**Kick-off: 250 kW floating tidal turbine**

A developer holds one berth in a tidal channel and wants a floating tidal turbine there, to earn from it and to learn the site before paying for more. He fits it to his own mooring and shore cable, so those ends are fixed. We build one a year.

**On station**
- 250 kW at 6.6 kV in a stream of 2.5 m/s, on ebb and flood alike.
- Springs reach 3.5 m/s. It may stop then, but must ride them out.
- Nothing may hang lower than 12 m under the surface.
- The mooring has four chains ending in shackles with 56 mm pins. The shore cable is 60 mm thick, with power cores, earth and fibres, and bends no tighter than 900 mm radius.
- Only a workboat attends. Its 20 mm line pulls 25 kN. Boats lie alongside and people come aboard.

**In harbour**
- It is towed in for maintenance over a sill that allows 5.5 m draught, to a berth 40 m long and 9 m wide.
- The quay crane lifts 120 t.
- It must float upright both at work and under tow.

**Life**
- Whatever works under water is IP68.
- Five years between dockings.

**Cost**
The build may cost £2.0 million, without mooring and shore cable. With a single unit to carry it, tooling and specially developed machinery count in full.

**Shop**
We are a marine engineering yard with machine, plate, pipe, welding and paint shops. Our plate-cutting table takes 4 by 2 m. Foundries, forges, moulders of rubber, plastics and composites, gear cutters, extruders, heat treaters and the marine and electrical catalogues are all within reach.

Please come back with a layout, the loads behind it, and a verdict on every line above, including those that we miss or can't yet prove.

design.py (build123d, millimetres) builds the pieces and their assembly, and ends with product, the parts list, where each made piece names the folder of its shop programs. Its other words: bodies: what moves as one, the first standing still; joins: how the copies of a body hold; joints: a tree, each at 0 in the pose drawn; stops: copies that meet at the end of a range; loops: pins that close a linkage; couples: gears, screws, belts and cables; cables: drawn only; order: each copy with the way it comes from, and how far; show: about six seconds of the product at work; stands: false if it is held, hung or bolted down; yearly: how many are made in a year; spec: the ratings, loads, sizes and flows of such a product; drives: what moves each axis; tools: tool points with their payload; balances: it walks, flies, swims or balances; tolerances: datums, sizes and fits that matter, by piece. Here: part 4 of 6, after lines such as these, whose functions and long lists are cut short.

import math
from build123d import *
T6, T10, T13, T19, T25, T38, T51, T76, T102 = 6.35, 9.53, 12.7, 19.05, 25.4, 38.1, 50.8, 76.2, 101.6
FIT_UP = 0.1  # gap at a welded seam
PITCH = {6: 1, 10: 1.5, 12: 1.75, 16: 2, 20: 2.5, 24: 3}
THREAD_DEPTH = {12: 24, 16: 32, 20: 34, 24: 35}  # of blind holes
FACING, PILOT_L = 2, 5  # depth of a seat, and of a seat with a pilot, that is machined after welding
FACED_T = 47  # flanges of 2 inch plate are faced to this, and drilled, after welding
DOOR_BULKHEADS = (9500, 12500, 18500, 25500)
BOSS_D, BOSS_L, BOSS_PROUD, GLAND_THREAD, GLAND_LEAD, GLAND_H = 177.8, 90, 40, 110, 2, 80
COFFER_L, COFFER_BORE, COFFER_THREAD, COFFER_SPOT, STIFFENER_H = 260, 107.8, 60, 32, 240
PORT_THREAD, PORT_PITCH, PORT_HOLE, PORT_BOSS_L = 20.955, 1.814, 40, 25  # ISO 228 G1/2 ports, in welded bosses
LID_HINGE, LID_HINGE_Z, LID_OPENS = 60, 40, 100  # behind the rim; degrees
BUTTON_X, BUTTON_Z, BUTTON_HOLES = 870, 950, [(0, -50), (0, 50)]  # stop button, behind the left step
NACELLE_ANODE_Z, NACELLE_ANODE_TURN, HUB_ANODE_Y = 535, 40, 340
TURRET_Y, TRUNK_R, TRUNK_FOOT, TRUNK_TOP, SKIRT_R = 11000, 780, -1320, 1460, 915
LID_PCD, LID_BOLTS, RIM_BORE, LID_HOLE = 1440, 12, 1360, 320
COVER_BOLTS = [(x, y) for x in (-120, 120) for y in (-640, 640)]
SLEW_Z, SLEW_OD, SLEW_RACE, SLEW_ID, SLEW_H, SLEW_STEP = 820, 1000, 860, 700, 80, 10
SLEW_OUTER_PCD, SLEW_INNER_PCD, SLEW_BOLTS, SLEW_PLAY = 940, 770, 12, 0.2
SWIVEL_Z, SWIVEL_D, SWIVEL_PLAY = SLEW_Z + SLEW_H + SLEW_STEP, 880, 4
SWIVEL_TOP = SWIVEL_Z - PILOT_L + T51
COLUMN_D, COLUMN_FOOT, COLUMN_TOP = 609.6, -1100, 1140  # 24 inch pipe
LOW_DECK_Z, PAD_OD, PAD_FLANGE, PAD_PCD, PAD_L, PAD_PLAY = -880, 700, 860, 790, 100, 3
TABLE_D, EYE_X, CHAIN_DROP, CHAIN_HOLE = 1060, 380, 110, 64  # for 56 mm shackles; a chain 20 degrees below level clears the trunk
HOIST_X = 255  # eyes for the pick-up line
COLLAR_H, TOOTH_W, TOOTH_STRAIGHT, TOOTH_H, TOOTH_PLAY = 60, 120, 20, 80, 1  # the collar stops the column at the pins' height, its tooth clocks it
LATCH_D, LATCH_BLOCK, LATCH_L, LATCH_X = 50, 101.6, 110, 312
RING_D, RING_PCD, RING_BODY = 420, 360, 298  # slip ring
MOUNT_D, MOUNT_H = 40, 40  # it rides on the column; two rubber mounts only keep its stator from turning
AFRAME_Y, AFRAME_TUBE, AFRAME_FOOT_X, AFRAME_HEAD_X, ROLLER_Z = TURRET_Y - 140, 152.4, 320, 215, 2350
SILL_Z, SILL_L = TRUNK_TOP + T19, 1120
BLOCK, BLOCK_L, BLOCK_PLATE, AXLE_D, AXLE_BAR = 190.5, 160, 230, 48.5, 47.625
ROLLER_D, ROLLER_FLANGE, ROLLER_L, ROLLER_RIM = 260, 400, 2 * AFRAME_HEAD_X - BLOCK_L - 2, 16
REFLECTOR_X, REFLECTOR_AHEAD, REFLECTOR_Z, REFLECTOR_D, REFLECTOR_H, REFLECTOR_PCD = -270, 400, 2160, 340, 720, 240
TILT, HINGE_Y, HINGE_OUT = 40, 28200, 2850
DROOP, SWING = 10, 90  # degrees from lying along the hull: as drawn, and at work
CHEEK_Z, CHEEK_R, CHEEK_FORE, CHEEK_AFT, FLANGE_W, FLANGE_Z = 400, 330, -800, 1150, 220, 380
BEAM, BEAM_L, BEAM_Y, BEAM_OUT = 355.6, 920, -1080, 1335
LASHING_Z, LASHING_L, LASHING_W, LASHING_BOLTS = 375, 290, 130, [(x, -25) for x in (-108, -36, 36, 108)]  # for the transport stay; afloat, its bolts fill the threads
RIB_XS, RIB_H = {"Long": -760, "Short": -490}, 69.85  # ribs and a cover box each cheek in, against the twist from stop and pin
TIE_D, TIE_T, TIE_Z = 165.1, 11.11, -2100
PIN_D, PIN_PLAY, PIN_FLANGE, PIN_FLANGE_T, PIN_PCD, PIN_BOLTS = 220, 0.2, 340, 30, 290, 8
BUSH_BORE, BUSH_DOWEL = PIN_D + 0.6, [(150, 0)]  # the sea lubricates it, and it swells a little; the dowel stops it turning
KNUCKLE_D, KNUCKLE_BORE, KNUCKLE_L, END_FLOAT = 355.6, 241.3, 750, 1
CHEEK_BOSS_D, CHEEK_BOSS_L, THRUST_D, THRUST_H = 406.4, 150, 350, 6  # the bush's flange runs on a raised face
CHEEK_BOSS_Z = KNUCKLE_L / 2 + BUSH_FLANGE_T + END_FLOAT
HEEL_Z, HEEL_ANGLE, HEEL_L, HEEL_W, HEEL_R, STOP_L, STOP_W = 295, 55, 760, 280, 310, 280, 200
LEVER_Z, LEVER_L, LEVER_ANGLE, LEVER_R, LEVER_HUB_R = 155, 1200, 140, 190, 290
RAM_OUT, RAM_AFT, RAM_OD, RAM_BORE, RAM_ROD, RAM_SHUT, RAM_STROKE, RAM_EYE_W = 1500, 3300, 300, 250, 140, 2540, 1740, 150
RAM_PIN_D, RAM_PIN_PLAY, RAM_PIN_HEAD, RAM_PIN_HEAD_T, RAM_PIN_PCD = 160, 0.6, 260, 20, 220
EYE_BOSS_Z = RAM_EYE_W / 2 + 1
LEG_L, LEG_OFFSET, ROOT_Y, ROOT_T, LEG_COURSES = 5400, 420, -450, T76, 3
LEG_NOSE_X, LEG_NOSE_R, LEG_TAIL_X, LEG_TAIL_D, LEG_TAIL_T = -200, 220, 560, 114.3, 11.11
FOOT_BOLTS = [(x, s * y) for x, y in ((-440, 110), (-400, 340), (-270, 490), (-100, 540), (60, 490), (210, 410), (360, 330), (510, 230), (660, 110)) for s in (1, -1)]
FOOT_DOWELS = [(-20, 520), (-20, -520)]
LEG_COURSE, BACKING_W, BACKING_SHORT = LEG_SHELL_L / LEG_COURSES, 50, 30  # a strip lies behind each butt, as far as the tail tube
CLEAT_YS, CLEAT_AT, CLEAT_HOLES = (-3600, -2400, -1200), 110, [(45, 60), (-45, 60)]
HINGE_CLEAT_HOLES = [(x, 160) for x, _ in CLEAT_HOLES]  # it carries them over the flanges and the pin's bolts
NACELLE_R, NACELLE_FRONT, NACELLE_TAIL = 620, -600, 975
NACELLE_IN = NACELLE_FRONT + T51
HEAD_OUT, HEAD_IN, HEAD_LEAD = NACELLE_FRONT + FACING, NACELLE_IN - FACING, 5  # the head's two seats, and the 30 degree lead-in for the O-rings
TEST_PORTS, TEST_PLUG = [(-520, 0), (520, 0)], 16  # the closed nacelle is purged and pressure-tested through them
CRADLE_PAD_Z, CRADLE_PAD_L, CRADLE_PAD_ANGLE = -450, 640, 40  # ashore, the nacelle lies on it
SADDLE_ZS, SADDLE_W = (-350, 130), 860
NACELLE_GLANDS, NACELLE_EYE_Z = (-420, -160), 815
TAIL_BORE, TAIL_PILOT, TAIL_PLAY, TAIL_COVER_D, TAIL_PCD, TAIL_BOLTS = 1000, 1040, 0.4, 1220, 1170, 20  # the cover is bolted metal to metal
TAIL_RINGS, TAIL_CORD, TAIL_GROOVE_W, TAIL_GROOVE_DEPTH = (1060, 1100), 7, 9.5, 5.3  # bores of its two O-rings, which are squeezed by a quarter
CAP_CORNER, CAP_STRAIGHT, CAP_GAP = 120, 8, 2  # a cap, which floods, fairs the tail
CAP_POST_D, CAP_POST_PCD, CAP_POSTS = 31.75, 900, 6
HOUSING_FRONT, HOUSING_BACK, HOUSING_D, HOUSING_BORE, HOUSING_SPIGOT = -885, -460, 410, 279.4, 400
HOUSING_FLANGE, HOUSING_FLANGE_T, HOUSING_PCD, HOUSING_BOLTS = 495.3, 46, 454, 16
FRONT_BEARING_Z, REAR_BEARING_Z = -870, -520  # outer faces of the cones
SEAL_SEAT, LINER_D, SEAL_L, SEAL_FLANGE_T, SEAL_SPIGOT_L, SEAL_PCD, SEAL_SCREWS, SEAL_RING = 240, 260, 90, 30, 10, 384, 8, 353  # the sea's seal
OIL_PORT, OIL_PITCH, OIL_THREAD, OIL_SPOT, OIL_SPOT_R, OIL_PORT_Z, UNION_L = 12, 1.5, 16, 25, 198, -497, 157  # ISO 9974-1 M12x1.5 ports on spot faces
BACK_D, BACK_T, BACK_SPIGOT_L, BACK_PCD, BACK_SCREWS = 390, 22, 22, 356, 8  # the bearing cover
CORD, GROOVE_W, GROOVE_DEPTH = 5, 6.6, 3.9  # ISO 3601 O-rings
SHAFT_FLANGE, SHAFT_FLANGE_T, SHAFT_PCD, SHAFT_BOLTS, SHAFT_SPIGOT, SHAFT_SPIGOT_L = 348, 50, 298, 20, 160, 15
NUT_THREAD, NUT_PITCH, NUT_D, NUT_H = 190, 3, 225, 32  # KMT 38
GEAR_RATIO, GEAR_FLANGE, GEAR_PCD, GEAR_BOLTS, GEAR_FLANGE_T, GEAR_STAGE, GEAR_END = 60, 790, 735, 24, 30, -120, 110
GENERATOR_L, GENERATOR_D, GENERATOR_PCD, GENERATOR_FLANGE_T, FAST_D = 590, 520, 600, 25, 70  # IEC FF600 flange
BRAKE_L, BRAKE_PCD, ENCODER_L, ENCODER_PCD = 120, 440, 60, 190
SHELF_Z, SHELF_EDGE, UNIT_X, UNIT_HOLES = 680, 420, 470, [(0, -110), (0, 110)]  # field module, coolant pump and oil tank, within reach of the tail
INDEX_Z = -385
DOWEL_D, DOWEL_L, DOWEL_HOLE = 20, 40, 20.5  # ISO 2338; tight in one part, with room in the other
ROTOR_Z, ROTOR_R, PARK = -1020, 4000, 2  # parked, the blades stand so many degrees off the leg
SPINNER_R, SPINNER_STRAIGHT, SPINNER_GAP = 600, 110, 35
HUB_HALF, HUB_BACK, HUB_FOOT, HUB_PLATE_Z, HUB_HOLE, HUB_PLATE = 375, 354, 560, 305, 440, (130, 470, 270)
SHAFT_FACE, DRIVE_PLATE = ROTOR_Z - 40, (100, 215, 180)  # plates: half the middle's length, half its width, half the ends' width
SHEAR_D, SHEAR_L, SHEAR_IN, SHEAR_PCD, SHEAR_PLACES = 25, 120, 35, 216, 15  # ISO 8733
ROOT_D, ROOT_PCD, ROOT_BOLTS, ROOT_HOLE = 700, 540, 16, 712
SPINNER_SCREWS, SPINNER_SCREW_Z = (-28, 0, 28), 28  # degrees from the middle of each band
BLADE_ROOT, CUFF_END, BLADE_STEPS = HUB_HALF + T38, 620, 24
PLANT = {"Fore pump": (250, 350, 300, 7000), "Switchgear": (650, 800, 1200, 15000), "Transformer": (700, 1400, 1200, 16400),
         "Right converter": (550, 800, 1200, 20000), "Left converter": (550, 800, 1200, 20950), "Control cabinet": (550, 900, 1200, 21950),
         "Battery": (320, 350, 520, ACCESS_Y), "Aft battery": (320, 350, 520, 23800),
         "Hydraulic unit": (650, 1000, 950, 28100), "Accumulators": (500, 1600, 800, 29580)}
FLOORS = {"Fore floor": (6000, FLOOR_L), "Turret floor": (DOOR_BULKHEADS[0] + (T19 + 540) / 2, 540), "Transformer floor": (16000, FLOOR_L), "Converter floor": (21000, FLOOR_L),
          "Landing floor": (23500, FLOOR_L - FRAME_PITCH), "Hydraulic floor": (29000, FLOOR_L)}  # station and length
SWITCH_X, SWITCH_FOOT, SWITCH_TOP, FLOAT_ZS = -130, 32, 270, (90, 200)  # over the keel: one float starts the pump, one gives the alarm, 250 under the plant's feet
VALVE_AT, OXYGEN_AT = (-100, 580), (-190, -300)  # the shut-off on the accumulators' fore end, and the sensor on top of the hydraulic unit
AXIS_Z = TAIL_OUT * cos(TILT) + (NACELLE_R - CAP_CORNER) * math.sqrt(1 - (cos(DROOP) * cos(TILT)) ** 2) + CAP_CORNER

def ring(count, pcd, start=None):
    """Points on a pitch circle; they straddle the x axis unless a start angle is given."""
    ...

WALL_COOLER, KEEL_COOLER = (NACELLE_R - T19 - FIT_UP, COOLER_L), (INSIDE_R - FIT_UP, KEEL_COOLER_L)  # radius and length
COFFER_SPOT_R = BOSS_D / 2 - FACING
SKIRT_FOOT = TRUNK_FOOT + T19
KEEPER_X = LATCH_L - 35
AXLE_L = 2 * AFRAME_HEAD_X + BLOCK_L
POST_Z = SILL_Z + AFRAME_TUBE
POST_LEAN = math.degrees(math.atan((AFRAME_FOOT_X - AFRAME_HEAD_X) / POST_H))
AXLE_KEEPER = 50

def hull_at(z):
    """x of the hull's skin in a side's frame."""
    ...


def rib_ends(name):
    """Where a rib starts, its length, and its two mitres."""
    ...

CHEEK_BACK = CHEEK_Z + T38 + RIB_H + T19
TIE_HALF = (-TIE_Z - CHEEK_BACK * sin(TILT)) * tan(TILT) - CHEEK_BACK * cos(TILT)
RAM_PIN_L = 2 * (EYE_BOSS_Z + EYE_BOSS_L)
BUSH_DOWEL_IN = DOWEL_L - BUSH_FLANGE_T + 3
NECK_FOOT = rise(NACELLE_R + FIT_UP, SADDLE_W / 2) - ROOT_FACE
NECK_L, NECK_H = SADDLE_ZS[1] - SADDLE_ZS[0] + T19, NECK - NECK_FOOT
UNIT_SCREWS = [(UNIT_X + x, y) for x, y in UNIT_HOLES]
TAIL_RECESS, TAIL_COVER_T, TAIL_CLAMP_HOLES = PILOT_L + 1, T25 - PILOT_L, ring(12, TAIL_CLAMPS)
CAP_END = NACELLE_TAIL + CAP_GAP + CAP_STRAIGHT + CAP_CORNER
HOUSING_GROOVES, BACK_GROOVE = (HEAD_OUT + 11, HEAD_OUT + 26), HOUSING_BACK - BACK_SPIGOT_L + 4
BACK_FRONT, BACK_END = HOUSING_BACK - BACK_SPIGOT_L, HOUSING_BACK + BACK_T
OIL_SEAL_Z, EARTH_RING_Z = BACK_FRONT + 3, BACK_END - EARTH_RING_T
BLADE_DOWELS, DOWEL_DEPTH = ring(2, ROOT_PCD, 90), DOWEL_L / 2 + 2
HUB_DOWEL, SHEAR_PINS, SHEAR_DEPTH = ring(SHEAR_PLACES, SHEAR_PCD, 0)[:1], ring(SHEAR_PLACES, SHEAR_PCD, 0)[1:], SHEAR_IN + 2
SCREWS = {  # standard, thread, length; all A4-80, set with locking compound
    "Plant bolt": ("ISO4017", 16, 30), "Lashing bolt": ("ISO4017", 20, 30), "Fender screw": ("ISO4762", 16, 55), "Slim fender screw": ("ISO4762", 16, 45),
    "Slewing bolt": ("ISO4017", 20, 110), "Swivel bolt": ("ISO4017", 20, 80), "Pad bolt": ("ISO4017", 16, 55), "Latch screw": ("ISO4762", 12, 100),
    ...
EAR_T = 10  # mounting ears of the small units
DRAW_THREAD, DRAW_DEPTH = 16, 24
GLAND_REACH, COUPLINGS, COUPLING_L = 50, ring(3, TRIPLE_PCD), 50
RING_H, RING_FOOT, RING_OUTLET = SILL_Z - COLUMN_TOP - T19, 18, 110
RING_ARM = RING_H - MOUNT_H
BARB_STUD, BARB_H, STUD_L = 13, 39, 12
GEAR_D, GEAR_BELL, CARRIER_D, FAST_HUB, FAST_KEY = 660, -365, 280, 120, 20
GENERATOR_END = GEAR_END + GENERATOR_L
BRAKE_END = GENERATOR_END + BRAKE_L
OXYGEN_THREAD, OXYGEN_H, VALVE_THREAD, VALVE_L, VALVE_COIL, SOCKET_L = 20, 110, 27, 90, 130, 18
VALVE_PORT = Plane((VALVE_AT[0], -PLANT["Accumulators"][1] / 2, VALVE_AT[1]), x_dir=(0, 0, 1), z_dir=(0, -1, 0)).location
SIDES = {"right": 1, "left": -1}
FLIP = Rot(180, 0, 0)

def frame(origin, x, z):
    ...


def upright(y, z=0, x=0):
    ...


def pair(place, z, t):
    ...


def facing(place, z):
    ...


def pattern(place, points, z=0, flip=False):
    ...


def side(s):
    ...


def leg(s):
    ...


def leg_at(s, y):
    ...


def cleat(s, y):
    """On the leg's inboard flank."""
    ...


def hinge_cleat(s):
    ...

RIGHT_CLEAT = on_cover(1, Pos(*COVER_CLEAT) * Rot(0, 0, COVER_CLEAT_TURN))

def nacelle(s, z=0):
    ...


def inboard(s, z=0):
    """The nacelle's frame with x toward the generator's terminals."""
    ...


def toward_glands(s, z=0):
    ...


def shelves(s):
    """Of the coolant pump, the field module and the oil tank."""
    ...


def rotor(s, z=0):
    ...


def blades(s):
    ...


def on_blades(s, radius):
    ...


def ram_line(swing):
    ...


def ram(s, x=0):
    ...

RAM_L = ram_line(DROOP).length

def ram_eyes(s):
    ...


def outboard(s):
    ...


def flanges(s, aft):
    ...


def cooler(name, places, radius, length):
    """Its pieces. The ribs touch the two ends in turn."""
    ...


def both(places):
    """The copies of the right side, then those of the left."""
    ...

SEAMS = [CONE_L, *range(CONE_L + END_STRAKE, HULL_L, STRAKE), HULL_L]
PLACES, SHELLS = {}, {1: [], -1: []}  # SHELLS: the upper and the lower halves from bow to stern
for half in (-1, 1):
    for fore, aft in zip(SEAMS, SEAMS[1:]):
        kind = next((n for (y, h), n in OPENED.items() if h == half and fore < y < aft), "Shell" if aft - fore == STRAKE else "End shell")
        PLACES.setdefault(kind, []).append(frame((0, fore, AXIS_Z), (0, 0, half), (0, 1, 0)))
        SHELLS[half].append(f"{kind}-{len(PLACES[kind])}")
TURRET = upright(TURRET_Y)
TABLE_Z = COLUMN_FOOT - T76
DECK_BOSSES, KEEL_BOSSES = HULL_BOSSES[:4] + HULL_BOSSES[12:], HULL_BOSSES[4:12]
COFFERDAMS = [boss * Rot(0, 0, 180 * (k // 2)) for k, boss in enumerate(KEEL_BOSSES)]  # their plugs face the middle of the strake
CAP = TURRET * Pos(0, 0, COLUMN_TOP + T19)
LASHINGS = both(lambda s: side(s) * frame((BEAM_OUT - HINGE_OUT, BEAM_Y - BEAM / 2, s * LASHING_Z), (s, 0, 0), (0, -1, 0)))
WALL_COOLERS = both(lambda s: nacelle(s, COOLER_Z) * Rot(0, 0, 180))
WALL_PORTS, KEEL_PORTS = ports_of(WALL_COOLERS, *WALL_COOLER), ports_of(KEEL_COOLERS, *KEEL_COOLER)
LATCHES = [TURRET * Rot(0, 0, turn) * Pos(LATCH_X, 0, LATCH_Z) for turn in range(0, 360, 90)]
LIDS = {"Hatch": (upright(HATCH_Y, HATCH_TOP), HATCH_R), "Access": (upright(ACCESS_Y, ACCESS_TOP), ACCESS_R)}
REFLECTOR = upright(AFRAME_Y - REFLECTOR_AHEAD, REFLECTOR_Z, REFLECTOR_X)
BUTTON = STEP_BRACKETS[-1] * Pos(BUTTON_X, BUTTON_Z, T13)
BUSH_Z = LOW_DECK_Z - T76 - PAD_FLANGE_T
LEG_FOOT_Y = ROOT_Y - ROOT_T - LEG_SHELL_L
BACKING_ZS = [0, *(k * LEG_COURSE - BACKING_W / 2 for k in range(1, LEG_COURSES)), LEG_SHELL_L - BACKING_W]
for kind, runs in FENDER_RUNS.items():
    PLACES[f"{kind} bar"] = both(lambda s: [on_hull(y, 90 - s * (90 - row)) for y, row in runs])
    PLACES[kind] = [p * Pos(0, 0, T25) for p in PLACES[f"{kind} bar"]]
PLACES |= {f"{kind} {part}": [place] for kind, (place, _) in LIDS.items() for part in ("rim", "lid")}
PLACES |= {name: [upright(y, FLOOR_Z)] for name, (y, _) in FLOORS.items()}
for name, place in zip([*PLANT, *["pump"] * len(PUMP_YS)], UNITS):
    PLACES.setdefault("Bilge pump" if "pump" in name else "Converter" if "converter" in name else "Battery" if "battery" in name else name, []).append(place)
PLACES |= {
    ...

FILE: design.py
    "Skirt end": [TURRET * Pos(0, 0, SKIRT_FOOT) * Rot(0, 0, turn) for turn in (90, 270)],
    "Skirt ring": [TURRET * Pos(0, 0, TRUNK_FOOT)],
    "Trunk rim": [TURRET * Pos(0, 0, TRUNK_TOP - T38)],
    **{name: [TURRET * Pos(0, 0, SLEW_Z + PILOT_L - T51)] for name in ("Bearing deck", "Bearing seat")},
    "Lower deck": [TURRET * Pos(0, 0, LOW_DECK_Z - T76)], "Bush seat": [TURRET * Pos(0, 0, LOW_DECK_Z - T76)],
    "Turret bush": [TURRET * Pos(0, 0, BUSH_Z)],
    "Pad bolt": pattern(TURRET, ring(8, PAD_PCD), BUSH_Z, True),
    "Slewing outer ring": [TURRET * Pos(0, 0, SLEW_Z)], "Slewing inner ring": [TURRET * Pos(0, 0, SLEW_Z)],
    "Slewing bolt": pattern(TURRET, ring(SLEW_BOLTS, SLEW_OUTER_PCD), SLEW_Z + SLEW_H),
    "Swivel plate": [TURRET * Pos(0, 0, SWIVEL_Z - PILOT_L)],
    "Swivel bolt": pattern(TURRET, ring(SLEW_BOLTS, SLEW_INNER_PCD), SWIVEL_TOP),
    "Latch block": LATCHES,
    "Latch pin": [p * Pos(LATCH_L, 0, 0) * Rot(0, 90, 0) for p in LATCHES],
    "Latch screw": [p * Pos(KEEPER_X, 0, LATCH_BLOCK / 2) for p in LATCHES],
    "Turret column": [TURRET * Pos(0, 0, COLUMN_FOOT) * Rot(0, 0, 45)],
    "Wear sleeve": [TURRET * Pos(0, 0, BUSH_Z - 15)],
    "Column cap": [TURRET * Pos(0, 0, COLUMN_TOP)],
    "Stop collar": [TURRET * Pos(0, 0, SWIVEL_Z - PILOT_L - COLLAR_H) * Rot(0, 0, 45)],
    "Guide horn": [CAP * Rot(0, 0, turn) * frame((0, T19 / 2, 0), (1, 0, 0), (0, -1, 0)) for turn in range(45, 360, 90)],
    "Shore connector": [CAP], "Bellmouth": [TURRET * Pos(0, 0, TABLE_Z)],
    "Chain table": [TURRET * Pos(0, 0, TABLE_Z)],
    "Chain eye": [TURRET * Rot(0, 0, turn) * frame((EYE_X, -T51 / 2, TABLE_Z), (1, 0, 0), (0, 1, 0)) for turn in range(45, 360, 90)],
    "Slip ring rotor": [CAP], "Slip ring stator": [CAP],
    "Slip ring bolt": pattern(CAP, ring(4, RING_PCD), RING_FOOT),
    "Rubber mount": pattern(CAP, ring(2, RING_PCD, 0), RING_ARM),
    "Turret lid": [TURRET * Pos(0, 0, TRUNK_TOP)],
    "Lid bolt": pattern(TURRET, ring(LID_BOLTS, LID_PCD, 0), SILL_Z),
    "Turret cover": [TURRET * Pos(0, 0, SILL_Z)],
    "Cover bolt": pattern(TURRET, COVER_BOLTS + ring(2, RING_PCD, 0), SILL_Z + T13),
    # A-frame
    "Sill": both(lambda s: TURRET * frame((s * AFRAME_FOOT_X, -SILL_L / 2, SILL_Z + AFRAME_TUBE / 2), (1, 0, 0), (0, 1, 0))),
    "Frame post": both(lambda s: upright(AFRAME_Y, POST_Z, s * AFRAME_FOOT_X) * Rot(0, 0, 90 + 90 * s) * Rot(0, POST_LEAN, 0)),
    "Axle block": both(lambda s: upright(AFRAME_Y, ROLLER_Z, s * AFRAME_HEAD_X) * Rot(0, 0, 90 - 90 * s)),
    "Block plate": both(lambda s: upright(AFRAME_Y, ROLLER_Z) * frame((s * AXLE_L / 2, 0, 0), (0, s, 0), (s, 0, 0))),
    "Roller": [upright(AFRAME_Y, ROLLER_Z, -ROLLER_L / 2) * Rot(0, 90, 0)],
    "Roller axle": [upright(AFRAME_Y, ROLLER_Z, AXLE_L / 2) * Rot(0, 90, 0)],
    "Axle screw": [upright(AFRAME_Y, ROLLER_Z + BLOCK / 2, AXLE_L / 2 - AXLE_KEEPER)],
    "Reflector shelf": [REFLECTOR * Pos(0, 0, -T13)],
    "Shelf knee": [REFLECTOR * frame((10, 0, -T13), (0, 1, 0), (1, 0, 0))],
    "Shelf web": [REFLECTOR * Pos(0, 0, -T13) * Rot(90, 0, 0)],
    "Radar reflector": [REFLECTOR],
    "Reflector bolt": pattern(REFLECTOR, ring(4, REFLECTOR_PCD), -T13, True),
    "Lantern": [REFLECTOR * Pos(0, 0, REFLECTOR_H)],
    # hinge frames and rams
    "Cheek": both(lambda s: pair(side(s), CHEEK_Z, T38)),
    "Fore flange": both(lambda s: flanges(s, False)),
    "Aft flange": both(lambda s: flanges(s, True)),
    "Cheek boss": both(lambda s: facing(side(s), CHEEK_BOSS_Z)),
    **{f"{name} cheek rib": both(lambda s: [side(s) * frame((x + T38 / 2, rib_ends(name)[0], k * (CHEEK_Z + T38 + RIB_H / 2)), (1, 0, 0), (0, 1, 0)) for k in (1, -1)])
       for name, x in RIB_XS.items()},
    "Cheek cover": both(lambda s: pair(side(s), CHEEK_BACK - T19, T19)),
    "Stop pad": both(lambda s: pair(side(s) * Rot(0, 0, SWING + HEEL_ANGLE) * Pos(HEEL_L - STOP_L, HEEL_W / 2, 0), CHEEK_Z - T102, T102)),
    "Cross beam": both(lambda s: side(s) * Pos(BEAM_OUT - HINGE_OUT, BEAM_Y, -BEAM_L / 2)),
    "Beam end": both(lambda s: pair(side(s), BEAM_L / 2, T19)),
    "Lashing pad": LASHINGS,
    "Lashing bolt": [p for pad in LASHINGS for p in pattern(pad, LASHING_BOLTS, T38)],
    "Tie bar": [frame((-TIE_HALF, HINGE_Y, AXIS_Z + TIE_Z), (0, 0, 1), (1, 0, 0))],
    "Hinge pin": both(lambda s: facing(side(s), CHEEK_BOSS_Z + CHEEK_BOSS_L)),
    "Hinge pin bolt": both(lambda s: [p for pin in facing(side(s), CHEEK_BOSS_Z + CHEEK_BOSS_L) for p in pattern(pin, ring(PIN_BOLTS, PIN_PCD), PIN_FLANGE_T)]),
    "Ram lug": both(lambda s: pair(side(s) * Pos(hull_at(LEVER_Z), RAM_AFT, 0) * Rot(0, 0, -90), LEVER_Z, T51)),
    "Eye boss": both(lambda s: [p for eye in ram_eyes(s) for p in facing(eye, EYE_BOSS_Z)]),
    "Ram pin": both(lambda s: [eye * outboard(s) * Pos(0, 0, RAM_PIN_L / 2) for eye in ram_eyes(s)]),
    "Ram pin bolt": both(lambda s: [p for eye in ram_eyes(s) for p in pattern(eye * outboard(s), ring(4, RAM_PIN_PCD), RAM_PIN_L / 2 + RAM_PIN_HEAD_T)]),
    "Ram barrel": both(ram),
    "Ram rod": both(lambda s: ram(s, RAM_L)),
    # legs
    "Knuckle": both(lambda s: leg(s) * Pos(0, 0, -KNUCKLE_L / 2)),
    "Hinge bush": both(lambda s: facing(leg(s), KNUCKLE_L / 2)),
    "Lever": both(lambda s: pair(leg(s), LEVER_Z, T51)),
    "Heel": both(lambda s: pair(leg(s) * Rot(0, 0, HEEL_ANGLE), HEEL_Z, T76)),
    "Leg root": both(lambda s: leg_at(s, ROOT_Y)),
    "Leg shell": both(lambda s: [leg_at(s, ROOT_Y - ROOT_T - k * LEG_COURSE) for k in range(LEG_COURSES)]),
    "Leg backing": both(lambda s: [leg_at(s, ROOT_Y - ROOT_T - z) for z in BACKING_ZS]),
    "Leg tail": both(lambda s: leg_at(s, ROOT_Y - ROOT_T) * Pos(LEG_TAIL_X, 0, 0)),
    "Leg flange": both(lambda s: leg_at(s, LEG_FOOT_Y)),
    "Leg gusset": both(lambda s: [leg(s) * frame((LEG_OFFSET + LEG_NOSE_X + k * T19 / 2, LEG_FOOT_Y, k * (LEG_NOSE_R + FIT_UP)), (0, 0, k), (-k, 0, 0)) for k in (1, -1)]),
    "Cable cleat": both(lambda s: [cleat(s, y) for y in CLEAT_YS]) + [RIGHT_CLEAT],
    "Hinge cleat": both(hinge_cleat),
    "Cable bush": both(lambda s: [p for y in CLEAT_YS for p in pattern(cleat(s, y), CLEAT_HOLES)])
    + both(lambda s: pattern(hinge_cleat(s), HINGE_CLEAT_HOLES)) + pattern(RIGHT_CLEAT, CLEAT_HOLES),
    "Leg bolt": both(lambda s: pattern(leg_at(s, LEG_FOOT_Y), FOOT_BOLTS, 0, True)),
    # nacelles
    "Nacelle flange": both(lambda s: leg_at(s, LEG_FOOT_Y - 2 * FACED_T) * FLIP),
    "Nacelle shell": both(lambda s: toward_glands(s, NACELLE_IN) * Rot(0, 0, -90)),
    "Saddle": both(lambda s: [nacelle(s, z) for z in SADDLE_ZS]),
    "Neck plate": both(lambda s: [nacelle(s, SADDLE_ZS[0]) * frame((NECK_FOOT, k * SADDLE_W / 2, z), (0, 0, k), (0, k, 0)) for k, z in ((1, 0), (-1, NECK_L))]),
    "Small eye": both(lambda s: [nacelle(s, NACELLE_EYE_Z) * Rot(0, 0, turn) * frame((T19 / 2, NACELLE_R + FIT_UP, 0), (0, 0, 1), (-1, 0, 0)) for turn in (0, 180)])
    + [CAP * Rot(0, 0, turn) * frame((0, HOIST_X + T19 / 2, 0), (1, 0, 0), (0, -1, 0)) for turn in (0, 180)],
    "Nacelle head": both(lambda s: nacelle(s, NACELLE_FRONT)),
    "Cradle pad": both(lambda s: inboard(s, CRADLE_PAD_Z) * Rot(0, 0, 180)),

    "Test plug": both(lambda s: pattern(nacelle(s), TEST_PORTS, NACELLE_FRONT, True)) + [p * Pos(COFFER_SPOT_R, 0, -COFFER_L / 2) * Rot(0, 90, 0) for p in COFFERDAMS],
    "Tail ring": both(lambda s: nacelle(s, NACELLE_TAIL - FACED_T)),
    **{f"{name} tail O-ring": both(lambda s: nacelle(s, NACELLE_TAIL + TAIL_GROOVE_DEPTH / 2)) for name in ("Inner", "Outer")},
    "Tail cover": both(lambda s: nacelle(s, NACELLE_TAIL + TAIL_COVER_T) * FLIP),
    "Tail bolt": both(lambda s: pattern(nacelle(s), ring(TAIL_BOLTS, TAIL_PCD), NACELLE_TAIL + TAIL_COVER_T)),
    "Cap post": both(lambda s: pattern(nacelle(s), ring(CAP_POSTS, CAP_POST_PCD), NACELLE_TAIL + TAIL_COVER_T)),
    "Tail cap": both(lambda s: nacelle(s, NACELLE_TAIL + CAP_GAP) * FLIP),
    "Cap bolt": both(lambda s: pattern(nacelle(s), ring(CAP_POSTS, CAP_POST_PCD), CAP_END)),
    "Oil union": both(lambda s: [nacelle(s, OIL_PORT_Z) * Rot(0, 0, turn) * Pos(OIL_SPOT_R, 0, 0) * Rot(0, 90, 0) for turn in (0, 180)]),
    **{name: both(nacelle) for name in ("Bearing housing", "Seal housing", "Bearing cover", "Gearbox housing")},
    **{name: both(rotor) for name in ("Main shaft", "Seal liner", "Gearbox input")},
    **{name: both(inboard) for name in ("Gearbox output", "Generator stator", "Generator rotor", "Brake body", "Brake disc", "Encoder body", "Encoder hub")},
    **{name: both(lambda s: nacelle(s, FRONT_BEARING_Z)) for name in ("Front cone", "Front cup")},
    **{name: both(lambda s: nacelle(s, REAR_BEARING_Z) * FLIP) for name in ("Rear cone", "Rear cup")},
    "Oil seal": both(lambda s: nacelle(s, OIL_SEAL_Z)),
    "Earthing ring": both(lambda s: nacelle(s, EARTH_RING_Z)),
    "Housing O-ring": both(lambda s: [nacelle(s, z + GROOVE_W / 2) for z in HOUSING_GROOVES]),
    "Cover O-ring": both(lambda s: nacelle(s, BACK_GROOVE + GROOVE_W / 2)),
    "Seal O-ring": both(lambda s: nacelle(s, HOUSING_FRONT - GROOVE_DEPTH / 2)),
    "Lock nut": both(lambda s: nacelle(s, REAR_BEARING_Z)),
    "Housing screw": both(lambda s: pattern(nacelle(s), ring(HOUSING_BOLTS, HOUSING_PCD), HEAD_OUT - HOUSING_FLANGE_T, True)),
    "Seal screw": both(lambda s: pattern(nacelle(s), ring(SEAL_SCREWS, SEAL_PCD), HOUSING_FRONT - SEAL_FLANGE_T, True)),
    "Bearing cover screw": both(lambda s: pattern(nacelle(s), ring(BACK_SCREWS, BACK_PCD), BACK_END)),
    "Gearbox bolt": both(lambda s: pattern(nacelle(s), ring(GEAR_BOLTS, GEAR_PCD), HEAD_IN + GEAR_FLANGE_T)),
    "Generator bolt": both(lambda s: pattern(nacelle(s), ring(8, GENERATOR_PCD), GEAR_END + GENERATOR_FLANGE_T)),
    "Brake screw": both(lambda s: pattern(nacelle(s), ring(4, BRAKE_PCD), BRAKE_END)),
    "Index sensor": both(lambda s: nacelle(s, INDEX_Z) * Pos(-GEAR_D / 2, 0, 0) * Rot(0, -90, 0)),
    "Unit shelf": both(shelves),
    "Field module": both(lambda s: shelves(s)[1] * Pos(UNIT_X, 0, T13)),
    "Coolant pump": both(lambda s: shelves(s)[0] * Pos(UNIT_X, 0, T13)),
    "Oil tank": both(lambda s: shelves(s)[2] * Pos(UNIT_X, 0, T13)),
    **cooler("Wall", WALL_COOLERS, *WALL_COOLER),
    "Small screw": both(lambda s: [p for shelf in shelves(s) for p in pattern(shelf, UNIT_SCREWS, T13 + EAR_T)]
                        + pattern(nacelle(s), ring(4, ENCODER_PCD), BRAKE_END + EAR_T))
    + pattern(BUTTON, BUTTON_HOLES, EAR_T),
    # rotors
    "Drive plate": both(lambda s: rotor(s, SHAFT_FACE + FACING - T102)),
    "Hub plate": both(lambda s: pair(rotor(s, ROTOR_Z), HUB_PLATE_Z, T38)),
    "Hub flange": both(lambda s: on_blades(s, HUB_HALF)),
    "Spinner ring": both(lambda s: rotor(s, ROTOR_Z + HUB_BACK)),
    "Spinner barrel": both(lambda s: rotor(s, ROTOR_Z) * Rot(0, 0, 90)),
    "Spinner dome": both(lambda s: rotor(s, ROTOR_Z - 2 * FIT_UP) * Rot(0, 0, 90)),
    "Spinner band": both(lambda s: [b * Rot(0, 0, 90) for b in blades(s)]),
    "Spinner bolt": both(lambda s: [b * Rot(0, 0, 90 + a) * Pos(SPINNER_R, 0, -SPINNER_SCREW_Z) * Rot(0, 90, 0) for b in blades(s) for a in SPINNER_SCREWS]),
    "Hub screw": both(lambda s: pattern(rotor(s), ring(SHAFT_BOLTS, SHAFT_PCD), SHAFT_FACE + FACING - T102, True)),
    "Shear pin": both(lambda s: pattern(rotor(s), SHEAR_PINS, SHAFT_FACE + SHEAR_IN - SHEAR_L)),
    "Right blade": blades(1), "Left blade": blades(-1),
    "Blade bolt": both(lambda s: [p for root in on_blades(s, HUB_HALF) for p in pattern(root, ring(ROOT_BOLTS, ROOT_PCD), 0, True)]),
    "Dowel": both(lambda s: pattern(rotor(s), HUB_DOWEL, SHAFT_FACE - DOWEL_L / 2)
                  + [p for root in on_blades(s, BLADE_ROOT - DOWEL_L / 2) for p in pattern(root, BLADE_DOWELS)]
                  + [p for bush in facing(leg(s), KNUCKLE_L / 2) for p in pattern(bush, BUSH_DOWEL, -BUSH_DOWEL_IN)]
                  + pattern(leg_at(s, LEG_FOOT_Y), FOOT_DOWELS, FACED_T - DOWEL_L / 2)),
    "Small anode": both(lambda s: pattern(rotor(s, ROTOR_Z), [(0, HUB_ANODE_Y), (0, -HUB_ANODE_Y)], -HUB_PLATE_Z - T38, True)),
}


# ---------------------------------------------------------------- what is made, and what is bought

STEEL, ALLOY, STAINLESS, YELLOW = "structural steel S355", "alloy steel 42CrMo4", "stainless steel 316", "#e8c81e paint"
BLACK_STEEL = ("Bollard post", "Bollard cap", "Bollard horn", "Sill", "Frame post", "Axle block", "Block plate", "Reflector shelf", "Shelf knee", "Shelf web",
               "Turret lid", "Turret cover", "Lifting lug", "Boarding rail", "Step plate", "Step bracket", "Vent pipe", "Fender bar", "Short fender bar",
               "Slim fender bar", "Fender strip", "Short fender strip", "Chain table", "Chain eye")
OTHER_STOCK = {
    **dict.fromkeys(("Fender", "Short fender", "Slim fender"), ("rubber EPDM", "black rubber")),
    **dict.fromkeys(("Hinge pin", "Ram pin", "Latch pin", "Roller axle"), (STAINLESS, "stainless steel")),
    "Main shaft": (ALLOY, "black paint"), "Hinge bush": ("phenolic laminate", "dark grey plastic"), "Roller": ("acetal (POM)", "black plastic")}


def thread(d, z0, z1, points=((0, 0),), male=False, pitch=None, place=Location()):
    end = lambda *point: [round(v, 3) for v in (place * Pos(*point)).position]
    return [{"male": male, "d": d, "pitch": pitch or PITCH[d], "from": end(x, y, z0), "to": end(x, y, z1)} for x, y in points]


def unit(name, finish, material="steel", threads=None, **kilograms):
    """The parts of one bought unit."""
    return {part.replace("_", " ").replace("O ring", "O-ring").replace("Shut off", "Shut-off"): {"bought": name, "finish": finish, "material": material, "grams": round(1000 * kg)}
            | ({"threads": threads} if threads and k == 0 else {}) for k, (part, kg) in enumerate(kilograms.items())}


SCREW_IN = thread(GLAND_THREAD, 0, -GLAND_REACH, male=True, pitch=GLAND_LEAD)
SENSOR_HOLE = {"male": False, "d": 30, "pitch": 1.5, "from": [-GEAR_D / 2, 0, INDEX_Z], "to": [-HOUSING_SPIGOT / 2, 0, INDEX_Z]}
GREY, BLUE = "light grey paint", "#2b5c8a paint"
ROOT_INSERTS = thread(24, 0, THREAD_DEPTH[24], ring(ROOT_BOLTS, ROOT_PCD), place=Plane.YZ.offset(BLADE_ROOT).location)
BOUGHT = {
    **{name: {"bought": f"{standard} M{d}x{length}", "material": STAINLESS} for name, (standard, d, length) in SCREWS.items()},
    **unit("socket head cap screw M24 x 140 A4-80, ISO 4762", "stainless steel", STAINLESS, thread(24, -80, -SCREWS["Hub screw"][2], male=True), Hub_screw=0.64),
    "Dowel": {"bought": f"ISO2338 {DOWEL_D}x{DOWEL_L}", "material": STAINLESS},
    **unit("parallel pin 25 m6 x 120 A4, cold drawn, with drawing thread, ISO 8733", "stainless steel", STAINLESS, thread(DRAW_THREAD, 0, DRAW_DEPTH), Shear_pin=0.42),
    **unit("tidal rotor blade 3.6 m, right hand, foam-filled glass-epoxy, with 16 M24 inserts", YELLOW, "glass-epoxy", ROOT_INSERTS, Right_blade=420),
    **unit("tidal rotor blade 3.6 m, left hand, foam-filled glass-epoxy, with 16 M24 inserts", YELLOW, "glass-epoxy", ROOT_INSERTS, Left_blade=420),
    **unit("subsea penetrator M110x2, 3 x 1 kV 300 A with earth, water-blocked to 10 bar, with bend stiffener", "black rubber", STAINLESS, SCREW_IN, Power_penetrator=11),
    **unit("subsea penetrator M110x2, 24 V and two Ethernet links, water-blocked to 10 bar, with bend stiffener", "black rubber", STAINLESS, SCREW_IN, Control_penetrator=11),
    **unit("hose barb fitting G1/2, hose 16 mm, straight, brass, with bonded seal", "brass", "brass", thread(PORT_THREAD, 0, -BARB_STUD, male=True, pitch=PORT_PITCH), Hose_barb=0.07),
    **unit("long male stud coupling M12x1.5 with captive seal, ISO 9974-2", "zinc steel", "steel", thread(OIL_PORT, 0, -STUD_L, male=True, pitch=OIL_PITCH), Oil_union=0.25),
    **unit("watertight cable gland M110x2 IP68", "stainless steel", STAINLESS, SCREW_IN, Gland=7),
    **unit("watertight three-way gland M110x2 IP68, with inserts and a blanking plug", "stainless steel", STAINLESS, SCREW_IN, Triple_gland=8),
    **unit("hydraulic bulkhead fitting M110x2, with two self-sealing couplings for 250 bar and a sealed 4-pin plug", "stainless steel", STAINLESS, SCREW_IN, Hose_bulkhead=8),
    **unit("hooded skin fitting DN40 M110x2 with non-return flap", "stainless steel", STAINLESS, SCREW_IN, Bilge_outlet=7),
    **unit("subsea connector 3 x 6.6 kV 50 A with earth and fibres, armour hang-off 50 kN and pressure cap, M110x2", "stainless steel", STAINLESS, SCREW_IN, Shore_connector=22),
    **unit("cable bellmouth R900 for 60 mm, weld-in", "black paint", Bellmouth=30),
    **unit("spring-balanced watertight hatch 600, hinged, quick-acting from both sides, with gasket and hold-open catch, weld-on", YELLOW, Hatch_rim=24, Hatch_lid=58),
    **unit("spring-balanced watertight hatch 940, hinged, quick-acting from both sides, with gasket and hold-open catch, weld-on", YELLOW, Access_rim=36, Access_lid=110),
    **unit("acoustic current meter 24 V, hull mount M110x2", "black plastic", "acetal (POM)", SCREW_IN, Current_meter=9),
    **unit("round cable transit 260, weld-in, with its sealing blocks", GREY, Cable_transit=10),
    **unit("quick-acting watertight door 1100 x 600, weld-in", GREY, Door=120),
    **unit("tank manhole 600 with filling and vent cocks, weld-in", GREY, Manhole=75),
    **unit("air vent head DN100 with float, weld-on", YELLOW, Vent_head=28),
    **unit("air pipe head DN65 with float, weld-on", YELLOW, Air_head=4),
    **unit("aluminium hull anode 14 kg on a steel weld strap", "aluminium", Anode=16),
    **unit("aluminium anode 1.8 kg on a steel weld strap", "aluminium", Small_anode=2.1),
    **unit("radar reflector 340", "#f0c400 plastic", "HDPE", thread(10, 0, 25, ring(4, REFLECTOR_PCD)) + thread(20, REFLECTOR_H, REFLECTOR_H - 30), Radar_reflector=9),
    **unit("marine LED lantern 24 V 5 W with AIS and GPS", "white plastic", "PC", thread(20, 0, -25, male=True), Lantern=2),
    **unit("sealed four-point slewing bearing 1000 x 700 x 90", "steel", "alloy steel 42CrMo4", thread(20, SLEW_H + SLEW_STEP, SLEW_H + SLEW_STEP - 40, ring(SLEW_BOLTS, SLEW_INNER_PCD)),
           Slewing_inner_ring=115, Slewing_outer_ring=115),
    **unit("flanged composite plain bearing 640, water lubricated", "dark grey plastic", "phenolic laminate", Turret_bush=14),
    **unit("split wear sleeve 640 x 170, ground, weld-on", "stainless steel", STAINLESS, Wear_sleeve=37),
    **unit("slip ring 3 x 6.6 kV 50 A with earth and fibre joint IP67, plug-in", "black paint", STAINLESS, thread(12, RING_ARM, RING_ARM - 25, ring(2, RING_PCD, 0)),
           Slip_ring_stator=70, Slip_ring_rotor=35),
    **unit("rubber mount 40 x 40, M12 stud and nut", "black rubber", "rubber CR", thread(12, 0, -20, male=True) + thread(12, MOUNT_H, MOUNT_H - 20), Rubber_mount=0.12),
    **unit("hydraulic cylinder 250/140 x 1740, 210 bar, with spherical eyes, load-holding valves and stroke sensor", "black paint", Ram_barrel=520, Ram_rod=340),
    **unit("taper roller bearing 32044 X", "steel", "bearing steel 100Cr6", Front_cone=16, Front_cup=8),
    **unit("taper roller bearing 32040 X", "steel", "bearing steel 100Cr6", Rear_cone=13, Rear_cup=6),
    **unit("split stern tube seal 260 for 5 bar, with sand lip and three rings on a ceramic-coated liner", "stainless steel", STAINLESS, Seal_housing=32, Seal_liner=8),
    **unit("radial shaft seal 185 x 215 x 15, for 2 bar", "black rubber", "rubber NBR", Oil_seal=0.2),
    **unit("shaft earthing ring 185 x 215 x 10", "aluminium", "aluminium 6061-T6", Earthing_ring=0.2),
    **unit("screw plug M16 with bonded seal", "stainless steel", STAINLESS, thread(TEST_PLUG, 0, -20, male=True), Test_plug=0.06),
    **unit("O-ring 392 x 5", "black rubber", "rubber NBR", Housing_O_ring=0.03),
    **unit("O-ring 302 x 5", "black rubber", "rubber NBR", Cover_O_ring=0.024),
    **unit("O-ring 348 x 5", "black rubber", "rubber NBR", Seal_O_ring=0.027),
    **unit("O-ring 1060 x 7", "black rubber", "rubber NBR", Inner_tail_O_ring=0.16),
    **unit("O-ring 1100 x 7", "black rubber", "rubber NBR", Outer_tail_O_ring=0.165),
    **unit("bearing lock nut KMT 38 with locking pins", "steel", "steel C45", thread(NUT_THREAD, 0, NUT_H, pitch=NUT_PITCH), Lock_nut=3.4),
    **unit("planetary gearbox 1:60, 80 kN m rated, 160 peak, splined input, water-cooled", BLUE, "ductile iron", thread(20, GEAR_END, GEAR_END - 35, ring(8, GENERATOR_PCD)) + [SENSOR_HOLE],
           Gearbox_housing=640, Gearbox_input=240, Gearbox_output=28),
    **unit("permanent magnet motor-generator 690 V 1500 rpm 1250 N m with water jacket", BLUE, "steel", thread(12, GENERATOR_END, GENERATOR_END - 28, ring(4, BRAKE_PCD)),
           Generator_stator=520, Generator_rotor=230),
    **unit("spring-applied brake 2500 N m 24 V 250 W, damped to close over 0.2 s, with release switch", "dark grey paint", "steel",
           thread(6, BRAKE_END, BRAKE_END - 15, ring(4, ENCODER_PCD)), Brake_body=115, Brake_disc=35),
    **unit("hollow-shaft encoder 24 V 2048 lines", "aluminium", "aluminium 6061-T6", Encoder_body=2.5, Encoder_hub=1.5),
    **unit("inductive sensor M30 24 V", "stainless steel", STAINLESS, thread(30, 0, -130, male=True, pitch=1.5), Index_sensor=0.4),
    **unit("Ethernet field module 24 V IP67 with brake and pump outputs and leak probe", "black plastic", "PA6-GF30", Field_module=1.6),
    **unit("coolant pump 24 V 80 W, 35 l a minute, with header tank", "black plastic", "PPS-GF40", Coolant_pump=3),
    **unit("spring-loaded oil tank 2.5 l, 1 bar, with level switch 24 V", "aluminium", "aluminium 6061-T6", Oil_tank=3),
    **unit("split rubber cable bush 60 x 72", "black rubber", "rubber EPDM", Cable_bush=0.04),
    **unit("emergency stop button 24 V in its box IP67", "#c0281e plastic", "PC", Stop_button=0.3),
    **unit("switchgear panel 7.2 kV with vacuum breaker and earthing switch", GREY, Switchgear=480),
    **unit("dry transformer 315 kVA 690 V to 6.6 kV with 400 V auxiliary winding, fan cooled, in its housing IP23", GREY, Transformer=1450),
    **unit("water-cooled four-quadrant frequency converter 690 V 200 A, 300 A peak, with safe torque off, fuses, contactor, pump, brake chopper and resistor", GREY, Converter=420),
    **unit("control cabinet with industrial PC, safety relay, breakers, starters and 24 V 80 A charger", GREY, Control_cabinet=260),
    **unit("sealed lead battery 24 V 200 Ah with 100 A fuse, in its box", GREY, Battery=140),
    **unit("hydraulic power unit 2 x 11 kW 400 V 210 bar with spring-centred valves and field module", BLUE, "steel",
           thread(OXYGEN_THREAD, 0, -SOCKET_L, [OXYGEN_AT], pitch=1.5, place=Pos(0, 0, PLANT["Hydraulic unit"][2])), Hydraulic_unit=780),
    **unit("accumulator bank 6 x 50 l, precharged to 75 bar, with safety block", "#c0281e paint", "steel", thread(VALVE_THREAD, 0, -SOCKET_L, pitch=2, place=VALVE_PORT),
           Accumulators=820),
    **unit("solenoid seat valve 24 V 30 W, 350 bar, normally closed, with position switch and hand override, M27x2", "zinc steel", "steel",
           thread(VALVE_THREAD, 0, -STUD_L, male=True, pitch=2), Shut_off_valve=3.5),
    **unit("oxygen sensor 24 V with sounder, M20x1.5", "light grey plastic", "PC", thread(OXYGEN_THREAD, 0, -STUD_L, male=True, pitch=1.5), Oxygen_sensor=0.4),
    **unit("strum box DN40, weld-on", GREY, "steel", thread(12, SWITCH_FOOT, SWITCH_FOOT - STUD_L, [(SWITCH_X, 0)]), Strum_box=1.6),
    **unit("bilge level switch 24 V IP68 with two floats", "stainless steel", STAINLESS, thread(12, SWITCH_FOOT, SWITCH_FOOT - STUD_L, male=True), Bilge_switch=0.4),
    **unit("bilge pump 24 V 370 W, 8 m3 an hour, with starting relay, run-on timer and non-return valve", BLUE, Bilge_pump=24)}
BOUGHT["Ram rod"]["finish"] = "chrome"


def folder(name):
    return name.lower().replace(" ", "_")


def made(name):
    material, finish = OTHER_STOCK.get(name, (STEEL, "black paint" if name in BLACK_STEEL else YELLOW))
    return {"folder": folder(name), "material": material, "finish": finish}


PIECES = {name: BOUGHT.get(name) or made(name) for name in PLACES}


# ---------------------------------------------------------------- what moves as one

def every(*kinds):
    return [f"{kind}-{k + 1}" for kind in kinds for k in range(len(PLACES[kind]))]


SHARED = {"Gland boss": (len(DECK_BOSSES), 2), "Small screw": (0, 10),  # first copy on a leg, and how many
          "Cable cleat": (0, len(CLEAT_YS)), "Cable bush": (0, 2 * len(CLEAT_YS)),
          **dict.fromkeys(("Gland", "Small eye", "Anode", "Test plug", "Port boss", "Hose barb"), (0, 2))}


def of(s, *kinds):
    """The copies on one side."""
    found = []
    for kind in kinds:
        first, count = SHARED.get(kind, (0, len(PLACES[kind]) // 2))
        found += every(kind)[first + count * (s < 0):][:count]
    return found


def one(s, kind):
    return of(s, kind)[0]


def place_of(name):
    kind, number = name.rsplit("-", 1)
    return PLACES[kind][int(number) - 1]


def xyz(vector, digits=3):
    return [round(v, digits) + 0.0 for v in vector]


def spot(place, point=(0, 0, 0)):
    return xyz((place * Pos(*point)).position)


def heading(place, way=(0, 0, 1)):
    return xyz((place * Pos(*way)).position - place.position, 7)


CAP_BOSS, HULL_BOSS_COPIES = every("Gland boss")[-1], every("Gland boss")[:len(DECK_BOSSES)] + every("Cofferdam")
CHEEK_ANODES, TANK_ANODES, HULL_ANODES = every("Anode")[4:8], every("Anode")[8:10], every("Anode")[10:]
HOIST_EYES = every("Small eye")[-2:]
FRAME_CLEATS = every("Hinge cleat") + every("Cable cleat")[-1:]
FRAME_BUSHES = every("Cable bush")[-2 * len(FRAME_CLEATS):]
KEEL_PORT_BOSSES, KEEL_BARBS = (every(kind)[len(WALL_PORTS):] for kind in ("Port boss", "Hose barb"))
BODIES = {
    "hull": [SHELLS[-1][0]],
    "turret": every("Turret column", "Wear sleeve", "Column cap", "Chain table", "Chain eye", "Swivel plate", "Swivel bolt", "Latch block", "Latch pin", "Latch screw",
                    "Slewing inner ring", "Slip ring rotor", "Slip ring bolt", "Stop collar", "Guide horn", "Shore connector", "Bellmouth") + [CAP_BOSS] + HOIST_EYES,
    "roller": ["Roller-1"], "hatch lid": ["Hatch lid-1", *every("Handle")[:2]], "access lid": ["Access lid-1", *every("Handle")[2:]]}
JOINTS = [
    {"name": "turret", "type": "hinge", "on": "hull", "moves": "turret", "at": spot(TURRET, (0, 0, SLEW_Z)), "axis": [0, 0, 1], "holds_by": "load"},  # the mooring
    {"name": "roller", "type": "hinge", "on": "hull", "moves": "roller", "at": spot(upright(AFRAME_Y, ROLLER_Z)), "axis": [1, 0, 0]},
    *[{"name": f"{kind.lower()} lid", "type": "hinge", "on": "hull", "moves": f"{kind.lower()} lid", "at": spot(place, (0, radius + LID_HINGE, LID_HINGE_Z)),
       "axis": [-1, 0, 0], "range": [0, LID_OPENS], "holds_by": every(f"{kind} rim", f"{kind} lid")} for kind, (place, radius) in LIDS.items()]]
DRIVES, STOPS, LOOPS, COUPLES = [], [], [], []
DOWN_BY = SWING - DROOP


def dowels(s):
    """Those of the hub, of each blade, of the hinge bushes, and of the leg's foot."""
    found, hub = of(s, "Dowel"), len(HUB_DOWEL)
    return found[:hub], found[hub:hub + 2], found[hub + 2:hub + 4], found[hub + 4:hub + 6], found[hub + 6:]


for hand, s in SIDES.items():
    BODIES |= {
        f"{hand} leg": of(s, "Knuckle", "Hinge bush", "Lever", "Heel", "Leg root", "Leg shell", "Leg tail", "Leg flange", "Leg gusset", "Cable cleat", "Leg bolt",
                          "Nacelle flange", "Nacelle shell", "Saddle", "Neck plate", "Small eye", "Gland boss", "Gland", "Nacelle head", "Tail ring", "Leg backing",
                          "Inner tail O-ring", "Outer tail O-ring", "Cap post", "Tail cap", "Cap bolt", "Port boss", "Hose barb", "Oil union",
                          "Tail cover", "Tail bolt", "Cradle pad", "Anode", "Test plug", "Bearing housing", "Seal housing", "Bearing cover", "Front cup", "Rear cup",
                          "Oil seal", "Earthing ring", "Housing O-ring", "Cover O-ring", "Seal O-ring", "Housing screw", "Seal screw", "Bearing cover screw",
                          "Gearbox housing", "Gearbox bolt", "Generator stator", "Generator bolt", "Brake body", "Brake screw", "Encoder body", "Index sensor",
                          "Unit shelf", "Field module", "Coolant pump", "Oil tank", "Wall cooler end", "Wall cooler side", "Wall cooler rib", "Wall cooler cover",
                          "Small screw", "Cable bush")
        + of(s, "Eye boss")[2:] + of(s, "Ram pin")[1:] + of(s, "Ram pin bolt")[4:] + sum(dowels(s)[3:], []),
        f"{hand} rotor": of(s, "Main shaft", "Front cone", "Rear cone", "Lock nut", "Seal liner", "Gearbox input", "Drive plate", "Hub plate", "Hub flange", "Spinner ring",
                            "Spinner barrel", "Spinner dome", "Spinner band", "Spinner bolt", "Hub screw", "Shear pin", "Blade bolt", "Small anode")
        + every(f"{hand.title()} blade") + sum(dowels(s)[:3], []),
        f"{hand} generator": of(s, "Generator rotor", "Gearbox output", "Brake disc", "Encoder hub"),
        f"{hand} ram barrel": of(s, "Ram barrel"), f"{hand} ram rod": of(s, "Ram rod")}
    hinge, shaft = heading(side(s)), heading(nacelle(s))
    JOINTS += [
        {"name": f"{hand} leg", "type": "hinge", "on": "hull", "moves": f"{hand} leg", "at": spot(side(s)), "axis": hinge, "range": [-DROOP, DOWN_BY]},
        {"name": f"{hand} rotor", "type": "hinge", "on": f"{hand} leg", "moves": f"{hand} rotor", "at": spot(nacelle(s, ROTOR_Z)), "axis": shaft,
         "after": {f"{hand} leg": DOWN_BY}},
        {"name": f"{hand} generator", "type": "hinge", "on": f"{hand} leg", "moves": f"{hand} generator", "at": spot(nacelle(s, GEAR_END)), "axis": shaft},
        {"name": f"{hand} ram swing", "type": "hinge", "on": "hull", "moves": f"{hand} ram barrel", "at": spot(ram(s)), "axis": hinge},
        {"name": f"{hand} ram", "type": "slide", "on": f"{hand} ram barrel", "moves": f"{hand} ram rod", "at": spot(ram(s, RAM_SHUT / 2)), "axis": heading(ram(s), (1, 0, 0)),
         "range": [round(ram_line(swing).length - RAM_L, 2) for swing in (0, SWING)]}]
    LOOPS.append({"between": [f"{hand} ram rod", f"{hand} leg"], "at": spot(ram(s, RAM_L)), "axis": hinge})
    STOPS.append({"joint": f"{hand} leg", "at": DOWN_BY, "between": [one(s, "Heel"), one(s, "Stop pad")]})
    COUPLES.append({"follows": f"{hand} generator", "drive": f"{hand} rotor", "ratio": GEAR_RATIO, "between": of(s, "Gearbox output", "Gearbox input"), "unit": True})
    # The ram pulls 708 kN at 210 bar, and its valves hold to 250 bar, on a lever of 0.78 m at the least. It lowers the leg onto its stop at 60 bar.
    # A rotor gives 54 kN m at 25 rpm in 2.5 m/s. In a faster stream the generator slows it into stall, and holds 140 kW at 75 kN m.
    # The most that a running rotor gives is 90 kN m in 3 m/s and 106 in 3.25; above that it is parked, where it gives 16.
    # The generator is rated 1250 N m, 1900 at its peak current. The brake, which never acts with it, gives 150 kN m at the rotor and stops it in 2 s, its disc 25 K warmer.
    # Seven tenths of the inertia is on the fast shaft, so a stop from 106 kN m puts 119 through the gearbox, and 131 with the overshoot
    DRIVES += [
        {"joint": f"{hand} leg", "by": of(s, "Ram barrel", "Ram rod"), "rated": 550000, "peak": 650000, "speed": 0.75, "brake": True},
        {"joint": f"{hand} rotor", "by": of(s, "Generator stator", "Generator rotor"), "rated": 75000, "peak": 114000, "speed": 150, "brake": True}]


# ---------------------------------------------------------------- joins: all welds are arc welds, made before painting
# What crosses a seam of the hull is welded to both strakes, and listed with one
# Dowels, oil seals, earthing rings and cable bushes are drawn at their seats' size, without their interference


def each_to(names, others, kind="weld"):
    return [[a, b, kind] for a in names for b in others]


def in_pairs(names, others, kind="weld"):
    return [[a, b, kind] for a, b in zip(names, others)]


def in_a_row(names):
    return in_pairs(names, names[1:])


def shell_at(y, half):
    return SHELLS[half][sum(seam <= y for seam in SEAMS[1:-1])]


def on_shells(names, half=None):
    """Each to the half strake that its origin lies on."""
    return [[name, shell_at(p.Y, half or (1 if p.Z > AXIS_Z else -1)), "weld"] for name in names for p in [place_of(name).position]]


def cooler_welds(s, name, shell=None):
    """Its bars lie on that shell, or else on the keel."""
    ends, sides, ribs, cover = (of(s, f"{name} cooler {part}") for part in ("end", "side", "rib", "cover"))
    bars = ends + sides + ribs
    return (each_to(bars, shell) if shell else on_shells(bars, -1)) + each_to(bars, cover) + each_to(sides, ends)


CONE = every("Lower cone plate", "Right cone plate", "Upper cone plate", "Left cone plate")
WEBS = ("Ring frame", "Web frame", "Tank bulkhead", "Door bulkhead", "Transom")
TRUNK, SKIRT = every("Trunk plate"), ["Skirt side-1", "Skirt end-1", "Skirt side-2", "Skirt end-2"]
FENDER_BARS = every("Fender bar", "Short fender bar", "Slim fender bar")
JOINS = [
    *in_a_row(SHELLS[-1]), *in_a_row(SHELLS[1]), *in_pairs(SHELLS[1], SHELLS[-1]),
    *on_shells(every(*WEBS), -1), *on_shells(every(*WEBS), 1), *in_pairs(of(1, *WEBS), of(-1, *WEBS)),
    *in_pairs(every("Cable transit"), every("Door bulkhead")), *in_pairs(2 * every("Door"), every("Door bulkhead")),
    *in_pairs(2 * every("Manhole"), every("Tank bulkhead")),
    *[[f"{name}-1", web, "weld"] for name, (y, length) in FLOORS.items() for web in every("Ring frame", "Web frame")
      if abs(place_of(web).position.Y - y) < length / 2 + T51],
    *each_to(["Turret floor-1"], every("Door bulkhead")[::len(DOOR_BULKHEADS)]), *in_pairs(TANK_ANODES, every("Tank bulkhead")[::3]),
    *in_a_row(CONE + CONE[:1]), *each_to(CONE, ["Nose plate-1"]), *in_pairs(CONE, [SHELLS[half][0] for half in (-1, 1, 1, 1)]),
    *on_shells(HULL_BOSS_COPIES + HULL_ANODES + every("Strum box", "Tow eye", "Step plate", "Cheek", "Ram lug") + FENDER_BARS), *in_pairs(CHEEK_ANODES, every("Cheek")),
    *on_shells(every("Bollard post", "Hatch coaming", "Access trunk", "Lifting lug", "Boarding rail", "Step bracket", "Air pipe", "Trunk knee"), 1),
    *in_pairs(every("Air head"), every("Air pipe")), *in_pairs(KEEL_PORT_BOSSES, sorted(2 * every("Keel cooler cover"))),
    *each_to(every("Bollard cap", "Bollard horn"), ["Bollard post-1"]), *each_to(every("Hatch band", "Hatch rim"), ["Hatch coaming-1"]),
    *each_to(every("Access band", "Access rim", "Vent pipe", "Ladder", "Trunk knee"), ["Access trunk-1"]), ["Vent head-1", "Vent pipe-1", "weld"], ["Ladder-1", "Landing floor-1", "weld"],
    *each_to(["Fore ladder-1"], every("Hatch coaming", "Fore floor")), *each_to(every("Handle")[:2], ["Hatch lid-1"]), *each_to(every("Handle")[2:], ["Access lid-1"]),
    # turret
    *in_pairs(TRUNK[::2], TRUNK[1::2]), *in_pairs(TRUNK[:2], TRUNK[2:]), *on_shells(TRUNK[:2] + SKIRT, -1), *on_shells(TRUNK[2:], 1), *in_a_row(SKIRT + SKIRT[:1]),
    *each_to(["Skirt ring-1"], SKIRT + TRUNK[:2]), *each_to(["Lower deck-1"], TRUNK[:2] + ["Bush seat-1"]), *each_to(every("Bearing deck", "Trunk rim"), TRUNK[2:]),
    ["Bearing seat-1", "Bearing deck-1", "weld"],
    *each_to(every("Wear sleeve", "Stop collar", "Column cap", "Chain table"), ["Turret column-1"]), *each_to(every("Chain eye", "Bellmouth"), ["Chain table-1"]),
    *each_to(every("Latch block"), ["Swivel plate-1"]), *each_to(every("Sill"), ["Turret lid-1"]), *each_to(HOIST_EYES + every("Guide horn") + [CAP_BOSS], ["Column cap-1"]),
    ["Reflector shelf-1", "Frame post-2", "weld"], ["Shelf knee-1", "Frame post-2", "weld"], *each_to(every("Shelf knee", "Shelf web"), ["Reflector shelf-1"]),
    # cleats on the hinge frames
    *in_pairs(FRAME_CLEATS, [of(s, "Cheek cover")[s > 0] for s in (1, -1, 1)]), *in_pairs(FRAME_BUSHES, [name for name in FRAME_CLEATS for _ in CLEAT_HOLES], "press")]
